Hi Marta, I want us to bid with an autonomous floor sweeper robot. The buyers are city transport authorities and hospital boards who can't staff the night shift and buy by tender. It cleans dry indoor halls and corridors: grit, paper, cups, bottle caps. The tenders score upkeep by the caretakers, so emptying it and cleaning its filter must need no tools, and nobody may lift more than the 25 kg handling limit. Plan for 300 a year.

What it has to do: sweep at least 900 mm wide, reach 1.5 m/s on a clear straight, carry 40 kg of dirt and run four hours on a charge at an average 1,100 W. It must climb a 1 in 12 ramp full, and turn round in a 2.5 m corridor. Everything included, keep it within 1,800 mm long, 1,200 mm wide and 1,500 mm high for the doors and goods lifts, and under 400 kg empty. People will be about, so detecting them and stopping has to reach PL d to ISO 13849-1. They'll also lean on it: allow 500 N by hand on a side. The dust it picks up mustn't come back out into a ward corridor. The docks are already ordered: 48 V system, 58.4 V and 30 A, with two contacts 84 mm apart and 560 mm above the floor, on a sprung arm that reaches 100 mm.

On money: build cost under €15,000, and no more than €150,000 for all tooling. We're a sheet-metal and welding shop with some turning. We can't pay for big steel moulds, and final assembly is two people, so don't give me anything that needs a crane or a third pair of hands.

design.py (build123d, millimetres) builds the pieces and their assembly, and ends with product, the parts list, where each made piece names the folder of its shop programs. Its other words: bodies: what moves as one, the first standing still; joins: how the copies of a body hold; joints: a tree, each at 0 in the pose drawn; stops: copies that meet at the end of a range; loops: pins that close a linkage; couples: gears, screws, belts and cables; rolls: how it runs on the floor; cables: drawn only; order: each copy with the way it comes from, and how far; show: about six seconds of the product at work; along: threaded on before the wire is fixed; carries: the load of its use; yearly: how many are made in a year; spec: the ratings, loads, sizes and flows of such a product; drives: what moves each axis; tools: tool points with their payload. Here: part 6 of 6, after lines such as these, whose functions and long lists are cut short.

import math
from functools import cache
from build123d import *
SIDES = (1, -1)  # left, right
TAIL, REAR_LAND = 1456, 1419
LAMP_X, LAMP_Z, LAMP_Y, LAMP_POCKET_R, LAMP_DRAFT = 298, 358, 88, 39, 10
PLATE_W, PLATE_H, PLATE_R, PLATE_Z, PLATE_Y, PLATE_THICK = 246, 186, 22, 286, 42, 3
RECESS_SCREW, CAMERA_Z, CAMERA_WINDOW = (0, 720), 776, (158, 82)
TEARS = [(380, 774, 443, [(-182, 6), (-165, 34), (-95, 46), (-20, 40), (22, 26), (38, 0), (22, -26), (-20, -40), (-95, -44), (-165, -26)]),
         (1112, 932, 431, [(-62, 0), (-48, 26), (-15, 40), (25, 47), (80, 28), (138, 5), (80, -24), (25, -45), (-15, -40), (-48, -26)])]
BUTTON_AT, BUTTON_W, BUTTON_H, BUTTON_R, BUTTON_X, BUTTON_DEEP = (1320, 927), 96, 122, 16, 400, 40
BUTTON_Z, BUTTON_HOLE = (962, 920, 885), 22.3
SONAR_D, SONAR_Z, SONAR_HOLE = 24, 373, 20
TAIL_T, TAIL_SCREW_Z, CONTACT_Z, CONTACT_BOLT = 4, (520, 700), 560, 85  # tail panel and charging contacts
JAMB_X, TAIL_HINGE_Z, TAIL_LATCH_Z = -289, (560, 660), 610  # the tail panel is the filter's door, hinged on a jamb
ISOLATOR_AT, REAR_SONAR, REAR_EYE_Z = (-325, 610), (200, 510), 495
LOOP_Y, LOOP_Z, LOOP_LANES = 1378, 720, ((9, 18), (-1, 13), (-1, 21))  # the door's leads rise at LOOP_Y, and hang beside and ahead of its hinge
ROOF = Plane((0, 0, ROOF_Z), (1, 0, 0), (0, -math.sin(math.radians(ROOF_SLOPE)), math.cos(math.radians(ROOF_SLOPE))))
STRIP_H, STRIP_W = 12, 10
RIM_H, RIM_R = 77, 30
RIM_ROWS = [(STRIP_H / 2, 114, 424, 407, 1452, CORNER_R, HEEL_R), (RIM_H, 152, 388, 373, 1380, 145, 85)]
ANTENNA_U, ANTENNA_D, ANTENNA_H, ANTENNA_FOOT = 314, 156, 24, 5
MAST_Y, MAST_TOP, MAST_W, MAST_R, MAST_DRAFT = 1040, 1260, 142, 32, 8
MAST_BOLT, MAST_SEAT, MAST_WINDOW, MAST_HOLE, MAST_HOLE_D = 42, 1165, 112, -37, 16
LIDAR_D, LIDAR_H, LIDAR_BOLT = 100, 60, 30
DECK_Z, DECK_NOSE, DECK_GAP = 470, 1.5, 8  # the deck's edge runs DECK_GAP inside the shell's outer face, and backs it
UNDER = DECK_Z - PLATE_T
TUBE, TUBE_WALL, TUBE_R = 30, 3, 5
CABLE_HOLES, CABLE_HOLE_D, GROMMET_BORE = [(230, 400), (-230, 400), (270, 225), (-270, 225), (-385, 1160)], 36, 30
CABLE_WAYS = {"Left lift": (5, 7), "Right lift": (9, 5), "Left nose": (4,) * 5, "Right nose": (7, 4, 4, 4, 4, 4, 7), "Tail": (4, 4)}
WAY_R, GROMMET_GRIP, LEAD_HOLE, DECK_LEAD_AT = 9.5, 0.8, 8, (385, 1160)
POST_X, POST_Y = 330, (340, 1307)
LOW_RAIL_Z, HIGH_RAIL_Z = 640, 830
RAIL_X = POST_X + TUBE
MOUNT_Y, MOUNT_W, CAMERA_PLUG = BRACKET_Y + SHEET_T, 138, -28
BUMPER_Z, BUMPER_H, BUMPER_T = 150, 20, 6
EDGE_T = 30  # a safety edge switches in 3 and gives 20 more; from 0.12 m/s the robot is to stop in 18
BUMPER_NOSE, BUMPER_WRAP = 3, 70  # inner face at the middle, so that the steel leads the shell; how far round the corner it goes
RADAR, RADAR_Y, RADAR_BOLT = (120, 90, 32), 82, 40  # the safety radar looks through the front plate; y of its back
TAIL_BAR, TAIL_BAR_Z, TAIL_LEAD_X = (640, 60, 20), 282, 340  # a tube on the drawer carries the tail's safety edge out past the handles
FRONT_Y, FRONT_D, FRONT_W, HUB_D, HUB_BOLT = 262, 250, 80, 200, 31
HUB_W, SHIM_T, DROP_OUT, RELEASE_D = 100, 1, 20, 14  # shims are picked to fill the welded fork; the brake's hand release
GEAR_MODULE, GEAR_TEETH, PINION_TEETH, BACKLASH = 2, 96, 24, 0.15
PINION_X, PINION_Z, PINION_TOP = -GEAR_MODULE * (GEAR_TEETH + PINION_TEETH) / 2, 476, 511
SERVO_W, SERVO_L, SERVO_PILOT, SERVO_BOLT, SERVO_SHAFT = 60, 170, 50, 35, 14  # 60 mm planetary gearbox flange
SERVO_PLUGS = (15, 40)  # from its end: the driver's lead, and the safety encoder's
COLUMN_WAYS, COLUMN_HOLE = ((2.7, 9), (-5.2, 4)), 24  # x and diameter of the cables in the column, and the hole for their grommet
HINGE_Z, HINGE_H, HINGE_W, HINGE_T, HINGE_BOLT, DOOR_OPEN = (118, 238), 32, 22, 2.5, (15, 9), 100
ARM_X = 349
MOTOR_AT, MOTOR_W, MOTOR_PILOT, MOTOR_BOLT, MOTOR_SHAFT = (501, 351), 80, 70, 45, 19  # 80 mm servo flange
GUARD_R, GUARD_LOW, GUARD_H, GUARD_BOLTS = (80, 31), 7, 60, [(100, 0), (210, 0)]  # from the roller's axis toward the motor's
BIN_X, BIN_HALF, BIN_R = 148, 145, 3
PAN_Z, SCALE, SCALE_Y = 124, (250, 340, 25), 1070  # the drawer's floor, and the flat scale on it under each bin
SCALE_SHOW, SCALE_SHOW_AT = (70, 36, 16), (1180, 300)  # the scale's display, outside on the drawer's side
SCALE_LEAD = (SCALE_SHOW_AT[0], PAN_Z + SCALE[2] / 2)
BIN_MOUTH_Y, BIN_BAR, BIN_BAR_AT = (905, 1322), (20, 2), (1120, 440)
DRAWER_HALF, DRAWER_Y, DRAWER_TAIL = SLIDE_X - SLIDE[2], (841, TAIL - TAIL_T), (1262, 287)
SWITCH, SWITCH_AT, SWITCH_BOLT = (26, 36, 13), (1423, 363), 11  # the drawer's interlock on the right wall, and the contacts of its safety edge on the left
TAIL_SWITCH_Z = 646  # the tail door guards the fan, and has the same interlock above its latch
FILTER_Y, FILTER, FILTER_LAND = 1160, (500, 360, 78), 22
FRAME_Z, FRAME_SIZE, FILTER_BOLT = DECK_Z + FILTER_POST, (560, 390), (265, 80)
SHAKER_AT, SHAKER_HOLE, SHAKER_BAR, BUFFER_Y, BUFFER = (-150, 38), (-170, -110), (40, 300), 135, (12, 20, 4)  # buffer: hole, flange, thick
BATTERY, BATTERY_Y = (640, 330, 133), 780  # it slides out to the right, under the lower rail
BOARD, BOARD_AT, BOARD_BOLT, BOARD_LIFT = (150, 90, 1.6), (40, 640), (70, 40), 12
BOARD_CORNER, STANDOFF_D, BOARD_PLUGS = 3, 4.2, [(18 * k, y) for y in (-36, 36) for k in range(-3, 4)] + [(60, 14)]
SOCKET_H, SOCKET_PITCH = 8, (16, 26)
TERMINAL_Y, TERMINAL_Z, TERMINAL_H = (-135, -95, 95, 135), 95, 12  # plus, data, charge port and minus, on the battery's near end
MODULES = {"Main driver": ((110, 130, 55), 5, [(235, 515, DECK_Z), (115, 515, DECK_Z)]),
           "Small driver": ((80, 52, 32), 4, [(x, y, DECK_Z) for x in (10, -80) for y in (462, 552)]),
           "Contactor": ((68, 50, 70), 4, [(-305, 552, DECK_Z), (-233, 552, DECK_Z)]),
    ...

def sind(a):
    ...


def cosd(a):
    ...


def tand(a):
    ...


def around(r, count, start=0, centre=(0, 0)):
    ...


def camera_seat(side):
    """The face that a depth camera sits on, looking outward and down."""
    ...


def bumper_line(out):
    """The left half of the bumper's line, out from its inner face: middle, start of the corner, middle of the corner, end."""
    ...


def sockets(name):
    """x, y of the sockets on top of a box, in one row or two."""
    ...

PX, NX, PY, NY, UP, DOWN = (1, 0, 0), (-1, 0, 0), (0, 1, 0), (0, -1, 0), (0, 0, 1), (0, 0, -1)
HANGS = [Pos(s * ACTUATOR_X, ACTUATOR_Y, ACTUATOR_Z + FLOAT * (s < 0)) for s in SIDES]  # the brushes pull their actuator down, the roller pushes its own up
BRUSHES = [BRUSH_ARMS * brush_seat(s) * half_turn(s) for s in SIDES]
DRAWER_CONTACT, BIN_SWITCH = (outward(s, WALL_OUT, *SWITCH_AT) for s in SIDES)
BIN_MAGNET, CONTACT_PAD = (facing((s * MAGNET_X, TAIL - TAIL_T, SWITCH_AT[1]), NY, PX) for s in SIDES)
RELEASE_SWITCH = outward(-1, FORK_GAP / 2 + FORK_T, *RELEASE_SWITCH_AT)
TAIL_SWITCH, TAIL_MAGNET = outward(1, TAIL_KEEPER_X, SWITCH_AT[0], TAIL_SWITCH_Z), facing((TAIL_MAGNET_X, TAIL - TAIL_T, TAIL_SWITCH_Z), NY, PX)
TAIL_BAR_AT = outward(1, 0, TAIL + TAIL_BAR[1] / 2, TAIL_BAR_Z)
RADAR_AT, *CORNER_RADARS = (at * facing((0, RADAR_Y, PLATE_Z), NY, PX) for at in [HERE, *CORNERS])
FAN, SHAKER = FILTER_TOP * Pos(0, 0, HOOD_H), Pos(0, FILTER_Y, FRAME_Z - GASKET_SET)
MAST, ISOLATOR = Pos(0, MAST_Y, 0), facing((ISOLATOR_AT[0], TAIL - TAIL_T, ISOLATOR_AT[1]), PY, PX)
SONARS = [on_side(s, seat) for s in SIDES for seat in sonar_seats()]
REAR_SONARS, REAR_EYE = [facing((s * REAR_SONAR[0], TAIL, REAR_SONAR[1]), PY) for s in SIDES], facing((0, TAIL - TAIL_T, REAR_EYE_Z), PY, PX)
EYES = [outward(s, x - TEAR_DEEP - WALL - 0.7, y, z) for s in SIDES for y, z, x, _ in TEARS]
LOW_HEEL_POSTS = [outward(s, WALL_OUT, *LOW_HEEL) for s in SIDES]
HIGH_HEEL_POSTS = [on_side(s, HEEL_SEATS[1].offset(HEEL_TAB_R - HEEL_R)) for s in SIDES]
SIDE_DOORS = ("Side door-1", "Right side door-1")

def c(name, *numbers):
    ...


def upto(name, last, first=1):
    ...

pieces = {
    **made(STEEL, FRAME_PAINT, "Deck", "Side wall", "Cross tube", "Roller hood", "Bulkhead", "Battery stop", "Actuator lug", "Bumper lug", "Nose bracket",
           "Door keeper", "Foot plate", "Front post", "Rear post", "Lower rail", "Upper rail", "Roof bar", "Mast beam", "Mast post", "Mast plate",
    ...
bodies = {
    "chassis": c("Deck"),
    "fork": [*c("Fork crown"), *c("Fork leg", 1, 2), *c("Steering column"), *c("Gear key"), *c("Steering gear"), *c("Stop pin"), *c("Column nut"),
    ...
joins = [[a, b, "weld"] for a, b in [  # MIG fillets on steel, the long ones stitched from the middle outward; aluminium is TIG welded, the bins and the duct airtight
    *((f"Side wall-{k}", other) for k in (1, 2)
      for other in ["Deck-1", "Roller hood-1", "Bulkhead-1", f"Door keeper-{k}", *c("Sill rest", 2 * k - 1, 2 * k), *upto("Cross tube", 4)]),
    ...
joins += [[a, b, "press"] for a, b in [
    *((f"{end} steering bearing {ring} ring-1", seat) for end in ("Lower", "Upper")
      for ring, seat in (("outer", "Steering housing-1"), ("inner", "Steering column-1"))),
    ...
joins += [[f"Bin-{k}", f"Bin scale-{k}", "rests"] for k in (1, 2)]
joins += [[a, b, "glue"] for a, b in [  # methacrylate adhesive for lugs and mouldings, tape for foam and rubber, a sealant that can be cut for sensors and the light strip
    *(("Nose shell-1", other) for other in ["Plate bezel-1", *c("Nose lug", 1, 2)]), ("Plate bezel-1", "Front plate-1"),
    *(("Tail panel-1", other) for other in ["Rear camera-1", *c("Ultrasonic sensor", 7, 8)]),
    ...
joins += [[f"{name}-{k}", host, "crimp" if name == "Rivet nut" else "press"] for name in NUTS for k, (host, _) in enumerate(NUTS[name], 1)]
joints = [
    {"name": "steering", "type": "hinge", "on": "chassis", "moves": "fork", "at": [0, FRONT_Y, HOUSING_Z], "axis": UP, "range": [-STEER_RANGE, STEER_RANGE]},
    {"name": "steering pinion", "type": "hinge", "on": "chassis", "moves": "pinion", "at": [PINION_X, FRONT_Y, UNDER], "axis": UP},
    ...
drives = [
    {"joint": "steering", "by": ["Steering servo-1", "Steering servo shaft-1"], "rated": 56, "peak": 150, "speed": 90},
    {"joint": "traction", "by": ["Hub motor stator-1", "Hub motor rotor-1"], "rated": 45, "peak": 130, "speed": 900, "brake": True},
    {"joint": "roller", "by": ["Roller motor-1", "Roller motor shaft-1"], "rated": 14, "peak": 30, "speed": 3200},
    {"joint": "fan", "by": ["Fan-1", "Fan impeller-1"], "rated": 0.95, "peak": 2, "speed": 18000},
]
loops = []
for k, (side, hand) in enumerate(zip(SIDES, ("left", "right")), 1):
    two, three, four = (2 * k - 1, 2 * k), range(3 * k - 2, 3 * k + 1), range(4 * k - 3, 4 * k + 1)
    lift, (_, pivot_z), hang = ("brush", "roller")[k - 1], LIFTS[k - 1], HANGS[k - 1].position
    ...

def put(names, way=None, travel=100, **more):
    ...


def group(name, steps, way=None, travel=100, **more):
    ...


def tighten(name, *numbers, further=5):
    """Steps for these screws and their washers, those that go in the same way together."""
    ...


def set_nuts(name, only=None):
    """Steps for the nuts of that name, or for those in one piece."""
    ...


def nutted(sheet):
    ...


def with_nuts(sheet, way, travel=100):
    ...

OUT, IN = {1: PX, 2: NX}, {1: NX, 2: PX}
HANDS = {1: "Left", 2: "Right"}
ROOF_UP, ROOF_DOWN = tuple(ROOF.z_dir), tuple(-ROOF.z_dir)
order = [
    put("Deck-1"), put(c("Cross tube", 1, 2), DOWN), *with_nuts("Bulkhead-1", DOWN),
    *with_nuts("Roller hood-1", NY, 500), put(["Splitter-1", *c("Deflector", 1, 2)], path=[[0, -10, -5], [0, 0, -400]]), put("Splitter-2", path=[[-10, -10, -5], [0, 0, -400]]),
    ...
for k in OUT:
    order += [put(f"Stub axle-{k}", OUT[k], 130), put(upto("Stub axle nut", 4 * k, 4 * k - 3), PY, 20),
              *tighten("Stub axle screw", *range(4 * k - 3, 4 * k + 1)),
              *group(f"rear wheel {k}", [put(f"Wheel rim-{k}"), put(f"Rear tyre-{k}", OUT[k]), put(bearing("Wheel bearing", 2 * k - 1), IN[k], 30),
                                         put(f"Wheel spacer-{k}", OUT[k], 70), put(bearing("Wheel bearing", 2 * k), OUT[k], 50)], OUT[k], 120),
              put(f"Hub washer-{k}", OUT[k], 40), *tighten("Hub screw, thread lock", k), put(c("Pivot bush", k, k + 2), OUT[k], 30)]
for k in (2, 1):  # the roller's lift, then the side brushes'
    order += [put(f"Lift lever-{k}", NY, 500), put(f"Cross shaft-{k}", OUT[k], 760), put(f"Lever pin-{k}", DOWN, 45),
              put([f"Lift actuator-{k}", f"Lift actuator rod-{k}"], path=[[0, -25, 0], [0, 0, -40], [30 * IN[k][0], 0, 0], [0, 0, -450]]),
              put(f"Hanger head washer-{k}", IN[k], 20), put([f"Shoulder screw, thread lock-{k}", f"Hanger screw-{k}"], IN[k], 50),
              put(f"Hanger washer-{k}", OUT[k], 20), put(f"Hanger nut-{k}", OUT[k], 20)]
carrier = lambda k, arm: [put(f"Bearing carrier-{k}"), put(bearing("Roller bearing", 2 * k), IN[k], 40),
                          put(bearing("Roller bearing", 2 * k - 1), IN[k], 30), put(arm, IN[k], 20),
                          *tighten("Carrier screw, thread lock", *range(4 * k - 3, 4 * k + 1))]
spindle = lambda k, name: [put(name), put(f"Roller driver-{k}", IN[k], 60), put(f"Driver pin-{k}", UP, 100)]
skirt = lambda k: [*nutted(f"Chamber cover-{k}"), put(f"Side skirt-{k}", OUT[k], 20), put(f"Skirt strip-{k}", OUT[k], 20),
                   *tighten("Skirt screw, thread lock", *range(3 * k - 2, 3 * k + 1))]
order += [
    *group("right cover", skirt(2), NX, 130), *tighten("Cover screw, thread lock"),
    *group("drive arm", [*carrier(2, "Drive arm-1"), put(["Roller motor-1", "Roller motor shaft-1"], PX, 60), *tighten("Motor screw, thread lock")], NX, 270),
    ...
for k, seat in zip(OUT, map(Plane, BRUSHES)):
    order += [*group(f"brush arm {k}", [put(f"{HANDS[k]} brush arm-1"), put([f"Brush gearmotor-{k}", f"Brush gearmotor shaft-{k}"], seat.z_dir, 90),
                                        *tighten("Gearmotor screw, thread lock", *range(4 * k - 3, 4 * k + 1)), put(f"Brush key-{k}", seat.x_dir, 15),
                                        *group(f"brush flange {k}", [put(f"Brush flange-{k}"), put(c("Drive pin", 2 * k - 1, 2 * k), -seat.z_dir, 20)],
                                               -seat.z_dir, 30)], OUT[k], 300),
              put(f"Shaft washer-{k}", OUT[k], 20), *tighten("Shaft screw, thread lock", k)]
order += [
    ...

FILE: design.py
    put("Tail door switch-1", PX, 40), *tighten("Switch screw, thread lock", 7, 8),
    *group("electronics", [*nutted("Shelf-1"), put(upto("Board standoff", 4), DOWN, 20), put("Controller board-1", UP, 20),
                           *tighten("Board screw, nylon patch"), put(["Computer-1", "Converter-1", "Router-1", "Sounder-1", "Safety relay-1"], UP),
                           *tighten("Shelf box screw, thread lock")], UP, 400), *tighten("Shelf screw, thread lock"),
    put(c("Front panel post", 1, 2), NY, 20), put(c("Tail post", 1, 2) + c("Long rear post", 1, 2) + c("Short rear post", 1, 2), PY, 20),
    *group("nose", [put("Nose shell-1"), put(["Plate bezel-1", *c("Nose lug", 1, 2)], PY), put("Front plate-1", NY, 60),
                    put(c("Lamp", 1, 2) + c("Lamp optic", 1, 2), NY), put(c("Lamp ring nut", 1, 2), PY, 40)], NY, 200),
    *tighten("Deck lug screw, thread lock", 1, 2)]
for k, posts in zip(OUT, zip(LOW_HEEL_POSTS, HIGH_HEEL_POSTS)):
    for name, n, at in zip(("Lower heel post", "Upper heel post"), (6, 8), posts):
        order += [put(f"{name}-{k}", Plane(at).z_dir, 20), put(f"Rubber washer-{n + k}", Plane(at).z_dir, 20)]
sonars = lambda k: [put(f"Ultrasonic sensor-{n + 1}", Plane(SONARS[n]).z_dir, 40) for n in range(3 * k - 3, 3 * k)]
order += [*group("side 1", [put("Left side shell-1"), put(c("Side lug", 3, 4), NX), *sonars(1)], PX, 150),
          *(step for name in c("Service lug", 3, 4) for step in with_nuts(name, NX, 150)), *tighten("Side screw, thread lock"), *tighten("Heel screw, nylon patch", 1, 2)]
for k in OUT:
    controls = [put("Button pocket-1", NX), put(["Stop button-1", "Start button-1", "Service socket-1"], PX),
                put(upto("Button ring nut", 3), NX, 50)] if k == 1 else []
    order += group(f"flank {k}", [put(f"{HANDS[k]} flank-1"),
                                  put(c("Lower flank lug", k) + c("Upper flank lug", 2 * k - 1, 2 * k) + c("Flank camera", 2 * k - 1, 2 * k), IN[k]),
                                  *controls], OUT[k], 150)
order += [
    *tighten("Flank screw, thread lock"),
    *group("jamb", [*nutted("Tail jamb-1"), put("Isolator-1", NY, 40), put("Button ring nut-4", PY, 40)], PY), *tighten("Tail screw, nylon patch"),
    *group("tail", [put("Tail panel-1"), put("Exhaust duct-1", NY), put("Duct lid-1", UP), put("Duct lid-2", DOWN), *set_nuts("Hinge nut", "Tail panel-1"),
                    put(["Duct gasket-1", "Rear camera-1"], NY, 30), put(["Charging contacts-1", *c("Ultrasonic sensor", 7, 8)], PY, 30),
                    *tighten("Contact screw, nylon patch"), put(["Tail latch-1", "Tail latch insert-1"], PY, 30), put("Latch nut-5", NY, 30),
                    put("Tail door magnet-1", NY, 30), *tighten("Magnet screw, nylon patch", 5, 6),
                    put(c("Tail hinge leaf", 1, 2) + c("Tail hinge flap", 1, 2), PY, 20), *tighten("Tail hinge screw, thread lock", 5, 6, 7, 8)], PY, 150),
    *tighten("Tail hinge screw, thread lock", 1, 2, 3, 4), put("Tail latch cam-1", path=[[0, -10, 0], [0, 0, 120], [-60, 0, 0], [0, 0, 200]]),
    *tighten("Cam screw, thread lock", 3),
    put(c("Rubber washer", 1, 2), NY, 60), put(upto("Rubber washer", 6, 3), ROOF_UP, 60),
    put("Front panel-1", NY, 220), *tighten("Front panel screw, nylon patch"), *group("rear", [put("Rear panel-1"), put("Vent mat-1", NY, 30)], PY),
    *tighten("Rear panel screw, nylon patch"),
    *group("roof rim", [put("Roof rim-1"), put("Light strip-1", ROOF_DOWN, 30), put("Roof tape-1", ROOF_UP, 30)], ROOF_UP, 150),
    put(upto("Roof washer", 4), ROOF_UP, 20), *tighten("Roof screw, nylon patch"),
    *group("roof inset", [put("Roof inset-1"), put("Antenna-1", ROOF_UP, 30), put("Antenna nut-1", ROOF_DOWN, 20)], ROOF_UP),
    *group("mast", [put("Mast base-1"), put("Lidar-1", UP, 30), *tighten("Lidar screw, nylon patch")], UP), *tighten("Mast screw, nylon patch", further=100),
    # belt and battery go into the finished body from the right, as at every change; six screws from outside then hold the shell over them
    put("Roller belt-1", NX, 35), put("Belt guard-1", NX, 120), *tighten("Guard screw, nylon patch", further=GUARD_H),
    put("Battery-1", NX, 800), put(c("Battery hand screw", 1, 2), UP, 15),
    *group("side 2", [put("Right side shell-1"), *sonars(2)], NX, 150), *tighten("Service screw, nylon patch"), *tighten("Heel screw, nylon patch", 3, 4),
    # the roller goes in under the finished sill, as at every change: four hand screws free the idler arm, its spindle and the cover together
    put("Roller brush-1", path=[[45, 0, 0], [0, 0, -14], [740, 0, 0]]), *group("idler spindle", spindle(1, "Idler spindle-1"), PX, 180),
    *group("left cover", skirt(1), path=[[56, 0, 0], [0, 0, -36], [100, 0, 0]]), put(upto("Cover hand screw", 3), PX, 15),
    *group("idler arm", carrier(1, "Idler arm-1"), PX, 100), put(c("Shaft washer", 3, 5), PX, 20), *tighten("Shaft screw, thread lock", 4),
    put("Arm hand screw-1", PX, 25)]
for k, seat in zip(OUT, map(Plane, BRUSHES)):
    order += [put(f"Side brush-{k}", -seat.z_dir, 130), put(f"End washer-{k + 2}", -seat.z_dir, 110), *tighten("Brush screw, thread lock", k),
              *group(f"door {k}", [*nutted(SIDE_DOORS[k - 1]), put([f"Door latch-{k}", f"Door latch insert-{k}"], OUT[k], 25), put(f"Latch nut-{k}", IN[k], 25),
                                   put(f"Door latch cam-{k}", IN[k], 20), *tighten("Cam screw, thread lock", k),
                                   put(c("Hinge leaf", 2 * k - 1, 2 * k) + c("Hinge flap", 2 * k - 1, 2 * k), OUT[k], 20),
                                   *tighten("Hinge screw, thread lock", *range(4 * k + 5, 4 * k + 9))],
                     path=[[0, 0, -22], [100 * OUT[k][0], 0, 0]]),
              *tighten("Hinge screw, thread lock", *range(4 * k - 3, 4 * k + 1))]

# ---- cables
# 48 V: battery (100 Ah, 100 A), 80 A fuse, two contactors in series, distribution block, and back through the isolator; 16 mm2 cores.
#   The first contactor closes on the precharge resistor, which bridges the second (2.5 A); the second follows when the drivers are charged.
#   Fused ways of 2 x 6 mm2 feed the main drivers
#   (traction 20 A, 50 A peak; roller 20 A, 45 A peak), ways of 2 x 1.5 mm2 the small ones (steering 5 A, side brushes 2.5 A each, fan 7 A).
#   One hybrid cable runs from each driver to its motor: three phases, the encoder, and for traction the brake.
#   The dock's contacts, on a sprung arm that reaches over the tail's edge, feed the battery's own charge port (58.4 V, 30 A) through a 40 A fuse
#   and a diode. Both sit beside the port, so the lead to the tail is fused at the battery and dead off the dock.
# 24 V: converter (12.5 A) behind the 15 A fuse, ahead of the contactors. It feeds the computer (2.5 A), the router with the lidar (1 A),
#   the controller board (5.6 A) and the safety relay, which passes it on to the contactors' coils (0.2 A each), the brake (0.8 A),
#   the corner radars, the switches and the sounder (0.6 A in all).
# Controller board: two H-bridges for the lift actuators (1.3 A each) with their potentiometers, fed through a contact of the safety relay;
#   switches for the shaker and the lamps; data for the light strip; RS-485 for the eight ultrasonic sensors;
#   CAN for the six drivers, the radar and the computer; the start button. Lights and sensors stay on through a stop.
# Computer: two depth cameras, four flank cameras, the rear camera and the service socket; through the router, lidar and antenna.
#   The battery tells it charge, current and temperature on CAN: so it knows when to go home, and that the dock is charging.
# Stop: the stop button, both safety edges, the switches of drawer, tail door and brake lever and the three radars each open the safety relay on two
#   channels. It takes the torque off the roller's driver and cuts the H-bridges at once. The traction driver brakes at 2.5 m/s2, and the relay
#   watches the wheel: at standstill, after 1 s at the latest, or once the wheel is 0.1 s behind, it cuts the brake's supply, the traction
#   driver's torque and both contactors. From creep it cuts the brake's supply at once, while the driver brakes too. It reads the contactors'
#   mirror contacts before a reset. At every start the driver pushes against the shut brake with 110 N m; if the wheel turns, the robot stays parked. The tail's edge is read through the drawer's contacts.
#   The switches of drawer and tail door share one input: its terminals link them in series on both channels.
#   The radars see 120 degrees to each side of the course, and 1.5 m far; from 2 m/s the robot stops in 0.8 m. The relay watches the traction
#   encoder, which the driver echoes, and the steering servo's safety encoder. It allows the wheel 2 m/s up to 10 degrees of steering, 0.8 m/s
#   up to 40, and 0.24 m/s beyond, when the outer corner swings at 0.3 m/s. It shortens the fields with the speed, and mutes them only at
#   0.12 m/s, where the edges can stop the robot. In reverse it allows 0.12 m/s and drives the sounder.
#   The ultrasonic sensors and the lidar only guide the computer; they are no part of the stop circuit.
#   A data lead gives the computer the relay's state, and lets it restart the robot when the radars' fields have been clear for 2 s.
#   Every other stop needs the start button's second contact; held down, it lets the robot creep away from a pressed edge.
# The leads to the tail panel hang in loops along its hinge, so that the door twists them and doesn't pull them.
# Each cable is tied to the nearest post, rail or arm every 150 mm and ends in a plug; ties and plugs are left off
def cable(d, colour, *corners):
    """A cable through corners, each x, y, z and its body if that moves. The corners are rounded to 3.3 diameters."""
    points = [Vector(*corner[:3]) for corner in corners]
    ways = [(b - a).normalized() for a, b in zip(points, points[1:])]
    marks = [(corners[0], points[0], ways[0])]
    for corner, point, before, after in zip(corners[1:], points[1:], ways, ways[1:]):
        back = 3.3 * d * tand(before.get_angle(after) / 2)
        marks += [(corner, point - before * back, before), (corner, point + after * back, after)]
    marks.append((corners[-1], points[-1], ways[-1]))
    return {"d": d, "finish": f"{colour} rubber",
            "through": [[(*corner, "chassis")[3], [round(v, 2) for v in point], [round(v, 4) for v in way]] for corner, point, way in marks]}


def port(name, number, copy=1):
    (*_, h), _, places = MODULES[name]
    (x, y, z), (u, v) = places[copy - 1], sockets(name)[number - 1]
    return x + u, y + v, z + h + SOCKET_H


def plug(number):
    x, y = BOARD_PLUGS[number - 1]
    return BOARD_AT[0] + x, BOARD_AT[1] + y, HIGH_RAIL_Z + BOARD_LIFT + BOARD[2]


def rise(start, z, *over):
    """Up from a socket to z, and on at that height."""
    return [start, *((x, y, z) for x, y in (start[:2], *over))]


def hop(start, end, z, *over):
    return [*rise(start, z, *over, end[:2]), end]


def grommet(number, place):
    """x, y of one of the ways through a grommet."""
    return around(WAY_R, len(list(CABLE_WAYS.values())[number - 1]), 0, CABLE_HOLES[number - 1])[place]


def down_post(start, z, side, lane, spot, low):
    """From the shelf along a front post, and through the deck at spot down to low."""
    tie = (side * (POST_X - TUBE / 2 - 4), POST_Y[0] - 12 + 6 * lane)
    return [*rise(start, z, tie), (*tie, 600 - 8 * lane), (*spot, 524 - 7 * lane), (*spot, low)]


def down_hinge(lane, low, *rises):
    """Down beside the tail door's hinge to low, where the door takes the cable along; one that comes from below rises through these heights."""
    x, y = JAMB_X + LOOP_LANES[lane][0], TAIL - LOOP_LANES[lane][1]
    return [*((x, LOOP_Y, z) for z in rises), (x, y, LOOP_Z), (x, y, low, "tail door")]


def local(at, x, y, z):
    return tuple((at * Pos(x, y, z)).position)


PLUS, GAUGE, CHARGE, MINUS = ((-BATTERY[0] / 2 - TERMINAL_H, BATTERY_Y + y, DECK_Z + TERMINAL_Z) for y in TERMINAL_Y)
DRIVERS = [("Small driver", 2), ("Small driver", 4), ("Small driver", 3), ("Small driver", 1), ("Main driver", 2), ("Main driver", 1)]
relay, contactor = (lambda number: port("Safety relay", number)), (lambda copy, number: port("Contactor", number, copy))
on_door = lambda *points: [(*p, "tail door") for p in points]
on_fork = lambda *points: [(*p, "fork") for p in points]
shifted = lambda points, z: [(x, y, v + z) for x, y, v in points]
to_fuse = lambda post, fuse: [post, (fuse[0], *post[1:]), (*fuse[:2], post[2]), fuse]
FAN_DRIVER, STEERING_DRIVER, RIGHT_DRIVER, LEFT_DRIVER, ROLLER_DRIVER, TRACTION_DRIVER = (port(name, 2, k) for name, k in DRIVERS)
AXLE_Z, FAN_Z = FRONT_D / 2, FAN.position.Z + 105
TRACTION_WAY, RELEASE_WAY = ((x, FRONT_Y) for x, _ in COLUMN_WAYS)
TAIL_SWITCH_TIE = (POST_X - TUBE / 2 - 4, POST_Y[1])
DRIVE_PLUG, ENCODER_PLUG = ((PINION_X - SERVO_W / 2 - 10, FRONT_Y, UNDER + z - SERVO_L) for z in SERVO_PLUGS)
cables = [
    cable(8, "red", *to_fuse(PLUS, port("Fuse holder", 1))),
    cable(8, "red", *hop(port("Fuse holder", 3), contactor(1, 1), 580)),
    cable(8, "red", *hop(contactor(1, 3), contactor(2, 2), 580, (contactor(1, 3)[0], 596), (contactor(2, 2)[0], 596))),
    cable(8, "red", *hop(contactor(2, 4), port("Busbar", 3), 580)),
    *(cable(4, "red", *hop(contactor(k, tap), port("Precharge resistor", k), z, *over))
      for k, tap, z, *over in ((1, 2, 600, (-240, 570)), (2, 3, 566, (-195, 575)))),
    cable(8, "black", MINUS, (-RAIL_X, *MINUS[1:]), (-RAIL_X, 1325, 585), local(ISOLATOR, 0, 14, -66), local(ISOLATOR, 0, 14, -36)),
    cable(8, "black", *rise(port("Busbar", 1), 660, (-298, 1330)), local(ISOLATOR, 0, -14, -66), local(ISOLATOR, 0, -14, -36)),
    cable(8, "orange", *to_fuse(CHARGE, port("Charge fuse", 1))),
    cable(8, "orange", *rise(port("Charge fuse", 2), 540, (-298, 1050), (-298, 1330)), *down_hinge(0, CONTACT_Z, 540, LOOP_Z),
          *on_door((-60, 1410, CONTACT_Z), (0, 1410, CONTACT_Z), (0, TAIL - 14, CONTACT_Z))),
    cable(4, "violet", *rise(port("Computer", 13), 1005, (-340, GAUGE[1])), (-392, GAUGE[1], 800), (-392, *GAUGE[1:]), GAUGE),
    *(cable(d, "orange", *hop(port("Busbar", way), port(name, 4, k), z, *over))
      for (name, k), (d, way, z, *over) in zip(DRIVERS, ((6, 7, 576), (6, 8, 562), (6, 9, 534, (-100, 415)), (6, 6, 548, (-150, 410), (0, 410)), (8, 5, 596, (-100, 495), (60, 495)),
                                                         (8, 4, 612, (-100, 505), (190, 505))))),
    cable(4, "red", *rise(port("Converter", 1), 905, (-268, 500)), (-268, 500, 780), (*port("Fuse holder", 2)[:2], 780), port("Fuse holder", 2)),
    cable(4, "black", *hop(port("Converter", 2), port("Busbar", 2), 912)),
    *(cable(5, "red", *hop(port("Converter", way), end, z)) for way, end, z in
      ((3, port("Router", 1), 905), (4, port("Computer", 1), 928), (5, plug(8), 912), (6, relay(2), 945))),
    # motors
    cable(9, "orange", *rise(TRACTION_DRIVER, 620, TRACTION_WAY),
          *on_fork((*TRACTION_WAY, 262), (62, FRONT_Y - 88, 262), (92, FRONT_Y - 20, 190), (92, FRONT_Y, AXLE_Z), (HUB_W / 2, FRONT_Y, AXLE_Z))),
    cable(9, "orange", *rise(ROLLER_DRIVER, 570, (20, 390), grommet(2, 0)), (*grommet(2, 0), 425), (-175, 490, 425), (-140, *MOTOR_AT, "roller arms"),
          (158 - ARM_X, *MOTOR_AT, "roller arms")),
    cable(7, "orange", *rise(STEERING_DRIVER, 636, grommet(4, 6)), (*grommet(4, 6), DRIVE_PLUG[2]), (-205, *DRIVE_PLUG[1:]), DRIVE_PLUG),
    cable(7, "orange", *rise(LEFT_DRIVER, 536, (60, 405), grommet(1, 1)), (*grommet(1, 1), 380), (250, 340, 320),
          *((*local(BRUSHES[0], -105, 28, z), "brush arms") for z in (115, 61))),
    cable(7, "orange", *rise(RIGHT_DRIVER, 590, grommet(4, 0)), (*grommet(4, 0), 410), (-245, 300, 320),
          *((*local(BRUSHES[1], -105, 28, z), "brush arms") for z in (115, 61))),
    cable(7, "orange", *rise(FAN_DRIVER, FAN_Z - 20, (0, 1000)), (0, 1060, FAN_Z), (0, FILTER_Y - 48, FAN_Z)),
    cable(5, "black", *rise(plug(9), 888, (-40, 800), (-30, 1000)), (-30, 1000, 780), (SHAKER_HOLE[0], FILTER_Y + SHAKER_HOLE[1], 780),
          (SHAKER_HOLE[0], FILTER_Y + SHAKER_HOLE[1], FRAME_Z + 30), local(SHAKER, SHAKER_AT[0], -60, 36), local(SHAKER, SHAKER_AT[0], -28, 36)),
    # CAN, from driver to driver
    cable(4, "violet", *rise(plug(4), 870, (plug(4)[0] - 10, 525)), (plug(4)[0] - 10, 525, 680), (*port("Small driver", 1, 2)[:2], 630),
          port("Small driver", 1, 2)),
    *(cable(4, "violet", *hop(port(a, 3, k), port(b, 1, n), z, *over))
      for (a, k), (b, n), (z, *over) in zip(DRIVERS, DRIVERS[1:], ((528, (-45, 580)), (528,), (526, (-45, 485)), (560, (45, 480)), (552, (155, 490))))),
    cable(4, "violet", *hop(plug(12), port("Computer", 3), 922)),
    *(cable(4, colour, *down_post(start, z, 1, lane, grommet(3, spot), low), (210, 305, low), (145, 305, low), (x, 112, low), (x, 112, PLATE_Z),
            (x, RADAR_Y + 8, PLATE_Z))
      for colour, start, z, lane, spot, low, x in (("violet", plug(14), 892, 3, 2, 372, -4), ("yellow", relay(8), 935, 0, 3, 380, 4))),
    # stop circuit, buttons
    cable(5, "red", *hop(relay(1), plug(15), 935)),
    cable(4, "yellow", *down_post(relay(3), 954, -1, 3, grommet(4, 3), 305), (-285, 175, 265), (-330, 180, 225), (-425, 200, 205), (-445, 200, BUMPER_Z),
          *((-p.X, p.Y, BUMPER_Z) for end in bumper_line(BUMPER_T + EDGE_T / 2)[3:] for p in (end + Vector(cosd(BUMPER_WRAP), sind(BUMPER_WRAP)) * 18, end))),
    cable(4, "yellow", *down_post(relay(4), 949, -1, 0, grommet(4, 1), ENCODER_PLUG[2]), (-205, *ENCODER_PLUG[1:]), ENCODER_PLUG),
    *(cable(4, "yellow", *down_post(relay(number), z, side, -1, spot, PLATE_Z), local(at, 0, 0, -40), local(at, 0, 0, -8))
      for side, at, number, z, spot in zip(SIDES, CORNER_RADARS, (9, 5), (942, 943), (grommet(3, 0), grommet(4, 5)))),
    cable(4, "yellow", *rise(relay(6), 937, RELEASE_WAY),
          *on_fork((*RELEASE_WAY, 270), *(local(RELEASE_SWITCH, y, -z, SWITCH[2] / 2) for y, z in ((-20, 145), (0, 50), (0, SWITCH[1] / 2))))),
    *(cable(5, "yellow", *hop(relay(number), port("Main driver", 5, k), z)) for k, number, z in ((1, 7, 934), (2, 14, 968))),
    cable(4, "violet", *hop(relay(10), port("Computer", 10), 932)), cable(4, "grey", *hop(relay(11), port("Sounder", 1), 938)),
    cable(4, "yellow", *hop(relay(12), contactor(1, 4), 990)), cable(4, "yellow", *hop(relay(13), contactor(2, 1), 996)),
    *(cable(4, "yellow", *rise(relay(number), z, spot), (*spot, 420), (side * 345, 1330, 385), local(at, -40, 0, 8), local(at, -SWITCH[0] / 2, 0, 8))
      for side, at, number, z, spot in ((1, DRAWER_CONTACT, 16, 948, DECK_LEAD_AT), (-1, BIN_SWITCH, 15, 1012, grommet(5, 1)))),
    cable(4, "yellow", *rise(local(Pos(relay(15)), 0, 4.5, 0), 958, TAIL_SWITCH_TIE), (*TAIL_SWITCH_TIE, TAIL_SWITCH_Z),
          (TAIL_SWITCH_TIE[0], 1340, TAIL_SWITCH_Z), *(local(TAIL_SWITCH, x, 0, SWITCH[2] / 2) for x in (-45, -SWITCH[0] / 2))),
    cable(4, "yellow", *((*p, "bin") for p in (local(TAIL_BAR_AT, TAIL_BAR[1] / 2 + EDGE_T / 2, 0, TAIL_BAR[0] / 2), local(TAIL_BAR_AT, TAIL_BAR[1] / 2 + EDGE_T / 2, 0, TAIL_LEAD_X),
                                               (TAIL_LEAD_X, TAIL - 32, TAIL_BAR_Z), local(CONTACT_PAD, 0, -36, 7), local(CONTACT_PAD, 0, -SWITCH[1] / 2, 7)))),
    *(cable(3, "black", *((s * x, SCALE_LEAD[0], z, "bin") for x, z in
                          ((BIN_X + SCALE[0] / 2, SCALE_LEAD[1]), (DRAWER_HALF + 13, SCALE_LEAD[1]),
                           (DRAWER_HALF + 13, SCALE_SHOW_AT[1] - SCALE_SHOW[1] / 2)))) for s in SIDES),
    cable(5, "yellow", *rise(relay(17), BUTTON_Z[0], (BUTTON_X - 32, 760), (BUTTON_X - 32, BUTTON_AT[0] - 11))),
    cable(4, "yellow", *rise(relay(18), 940, (BUTTON_X - 32, 720)), (BUTTON_X - 32, 1200, 940), (BUTTON_X - 32, 1260, BUTTON_Z[1] + 5),
          (BUTTON_X - 32, BUTTON_AT[0] - 10, BUTTON_Z[1] + 5)),
    cable(4, "grey", *rise(plug(13), 880, (plug(13)[0], 756), (320, 756), (BUTTON_X - 32, 800)), (BUTTON_X - 32, 1000, BUTTON_Z[1]),
          (BUTTON_X - 32, BUTTON_AT[0] - 11, BUTTON_Z[1])),
    cable(4, "grey", *rise(port("Computer", 12), 920, (310, 900)), (BUTTON_X - 32, 1000, BUTTON_Z[2]), (BUTTON_X - 32, BUTTON_AT[0] - 11, BUTTON_Z[2])),
    # tail
    cable(4, "blue", *rise(port("Computer", 11), 995, (100, 1100), (-262, 1420)), (-262, 1420, 790), *down_hinge(1, REAR_EYE_Z),
          *on_door((-215, 1415, REAR_EYE_Z), (0, 1415, REAR_EYE_Z), local(REAR_EYE, 0, 0, -20))),
    cable(4, "grey", *shifted([local(SONARS[5], 0, 0, -depth) for depth in (24, 44)], 4), (-385, 1300, 432), (*grommet(5, 0), 432), (*grommet(5, 0), 560),
          (-365, 1360, 560), *down_hinge(2, REAR_SONAR[1] + 4, 560, LOOP_Z),
          *on_door(*shifted([local(REAR_SONARS[1], 0, 0, -depth) for depth in (44, 24)], 4))),
    cable(4, "grey", *on_door(*shifted([local(at, 0, 0, -depth) for at, depths in zip(REAR_SONARS, ((24, 44), (44, 24))) for depth in depths], -4))),
    # roof
    cable(5, "blue", *hop(port("Router", 4), port("Computer", 2), 922)),
    cable(6, "blue", *rise(port("Router", 3), 980, (0, MAST_Y + MAST_HOLE)), (0, MAST_Y + MAST_HOLE, MAST_SEAT + 18), (0, MAST_Y, MAST_TOP - 35),
          (0, MAST_Y, MAST_TOP - 14)),
    cable(4, "black", *rise(port("Router", 2), 1012, (0, 420)), local(ROOF.location, 0, ANTENNA_U, 10), local(ROOF.location, 0, ANTENNA_U, RIM_H - 16)),
    cable(4, "grey", *rise(plug(10), 990), local(ROOF.location, 60, 1000, 0), local(ROOF.location, 60, RIM_ROWS[0][4] - STRIP_W + 1.5, 0))]
for k, side in enumerate(SIDES, 1):
    case, seat = f"{('brush', 'roller')[k - 1]} actuator case", camera_seat(side).location
    front, middle, rear = ([local(at, 0, 0, -depth) for depth in (24, 44)] for at in SONARS[3 * k - 3:3 * k])
    past_radar = (side * 426, 222, SONAR_Z)
    cables += [
        cable(5, "black", *down_post(plug(4 + 3 * side), 868, side, 4, grommet(k, k - 1), HANGS[k - 1].position.Z - 70),
              local(HANGS[k - 1], side * 55, 20, -50), (*local(HANGS[k - 1], side * 20, 20, -50), case)),
        cable(4, "grey", *down_post(plug(4 + 2 * side), 876, side, 1, grommet(k + 2, 4), LAMP_Z), (side * LAMP_X, LAMP_Y + 60, LAMP_Z),
              (side * LAMP_X, LAMP_Y + 32, LAMP_Z)),
        cable(4, "grey", *down_post(plug(4 + side), 884, side, 2, grommet(k + 2, k), 340), (side * 400, 255, 340), *shifted([past_radar, *front[::-1]], -4)),
        *(cable(4, "grey", *shifted(a, 4), (side * 408, a[-1][1] + 40, 440), (side * 408, b[1][1] - 60, 440), (side * 385, b[1][1] - 30, SONAR_Z - 4),
                *shifted(b[::-1], -4))
          for a, b in (([*front, past_radar], middle), (middle, rear))),
        cable(4, "blue", *rise(port("Computer", 5 + (side > 0)), 962 - 4 * side, (side * 16, 260)), (side * 16, 260, CAMERA_Z),
              local(seat, 0, CAMERA_PLUG, -60), local(seat, 0, CAMERA_PLUG, -6)),
        *(cable(4, "blue", *rise(port("Computer", number), z, (side * 352, y)), (side * 352, y, local(at, 0, 0, 0)[2]), local(at, 0, 0, -20))
          for at, (y, *_), number, z in zip(EYES[2 * k - 2:2 * k], TEARS, ((8, 9), (4, 7))[k - 1], (975, 985)))]

LOWERED = {f"{lift} {joint}": 0 for lift in ("brush", "roller") for joint in ("actuator", "float.slide")}
LIFTED = LOWERED | {"brush actuator": 13, "roller actuator": 19}

product = {
    "name": "Autonomous floor sweeper robot",
    "yearly": 300,
    "pieces": pieces, "bodies": bodies, "joins": joins, "joints": joints, "loops": loops, "drives": drives, "order": order, "cables": cables,
    "couples": [{"follows": "steering pinion", "drive": "steering", "ratio": -GEAR_TEETH / PINION_TEETH, "between": ["Steering pinion-1", "Steering gear-1"]},
                {"follows": "roller motor", "drive": "roller", "between": ["Motor pulley-1", "Roller pulley-1"], "belt": "Roller belt-1"}],
    "stops": [{"joint": f"{hand} door", "at": at, "between": pair} for k, hand in ((1, "left"), (2, "right"))
              for at, pair in ((0, [SIDE_DOORS[k - 1], f"Pad-{k}"]), (DOOR_OPEN, [f"Hinge flap-{2 * k}", f"Hinge leaf-{2 * k}"]))],
    "rolls": {"along": NY, "wheels": [["traction", "Drive tyre-1"], ["left wheel", "Rear tyre-1"], ["right wheel", "Rear tyre-2"]]},
    "tools": [{"on": "Drawer pan-1", "at": [0, BIN_BAR_AT[0], PAN_Z], "payload_kg": 40}],
    "carries": [{"on": c("Bin", 1, 2), "newtons": 400}],
    "show": [{"move": LIFTED, "seconds": 0.8}, {"move": {"steering": 60}, "seconds": 0.7}, {"move": {"steering": 0, **LOWERED}, "seconds": 0.9},
             {"move": {"roll": 900, "left brush": 1080, "right brush": 1080, "roller": 2160, "fan": 3600}, "seconds": 3, "steady": True},
             {"move": {"steering": -45, **LIFTED}, "seconds": 0.9}],
    "spec": {"size": [1036, 1579, MAST_TOP + LIDAR_H], "grams": 300000, "volts": 48, "watts": 1100, "run_hours": 4},
}
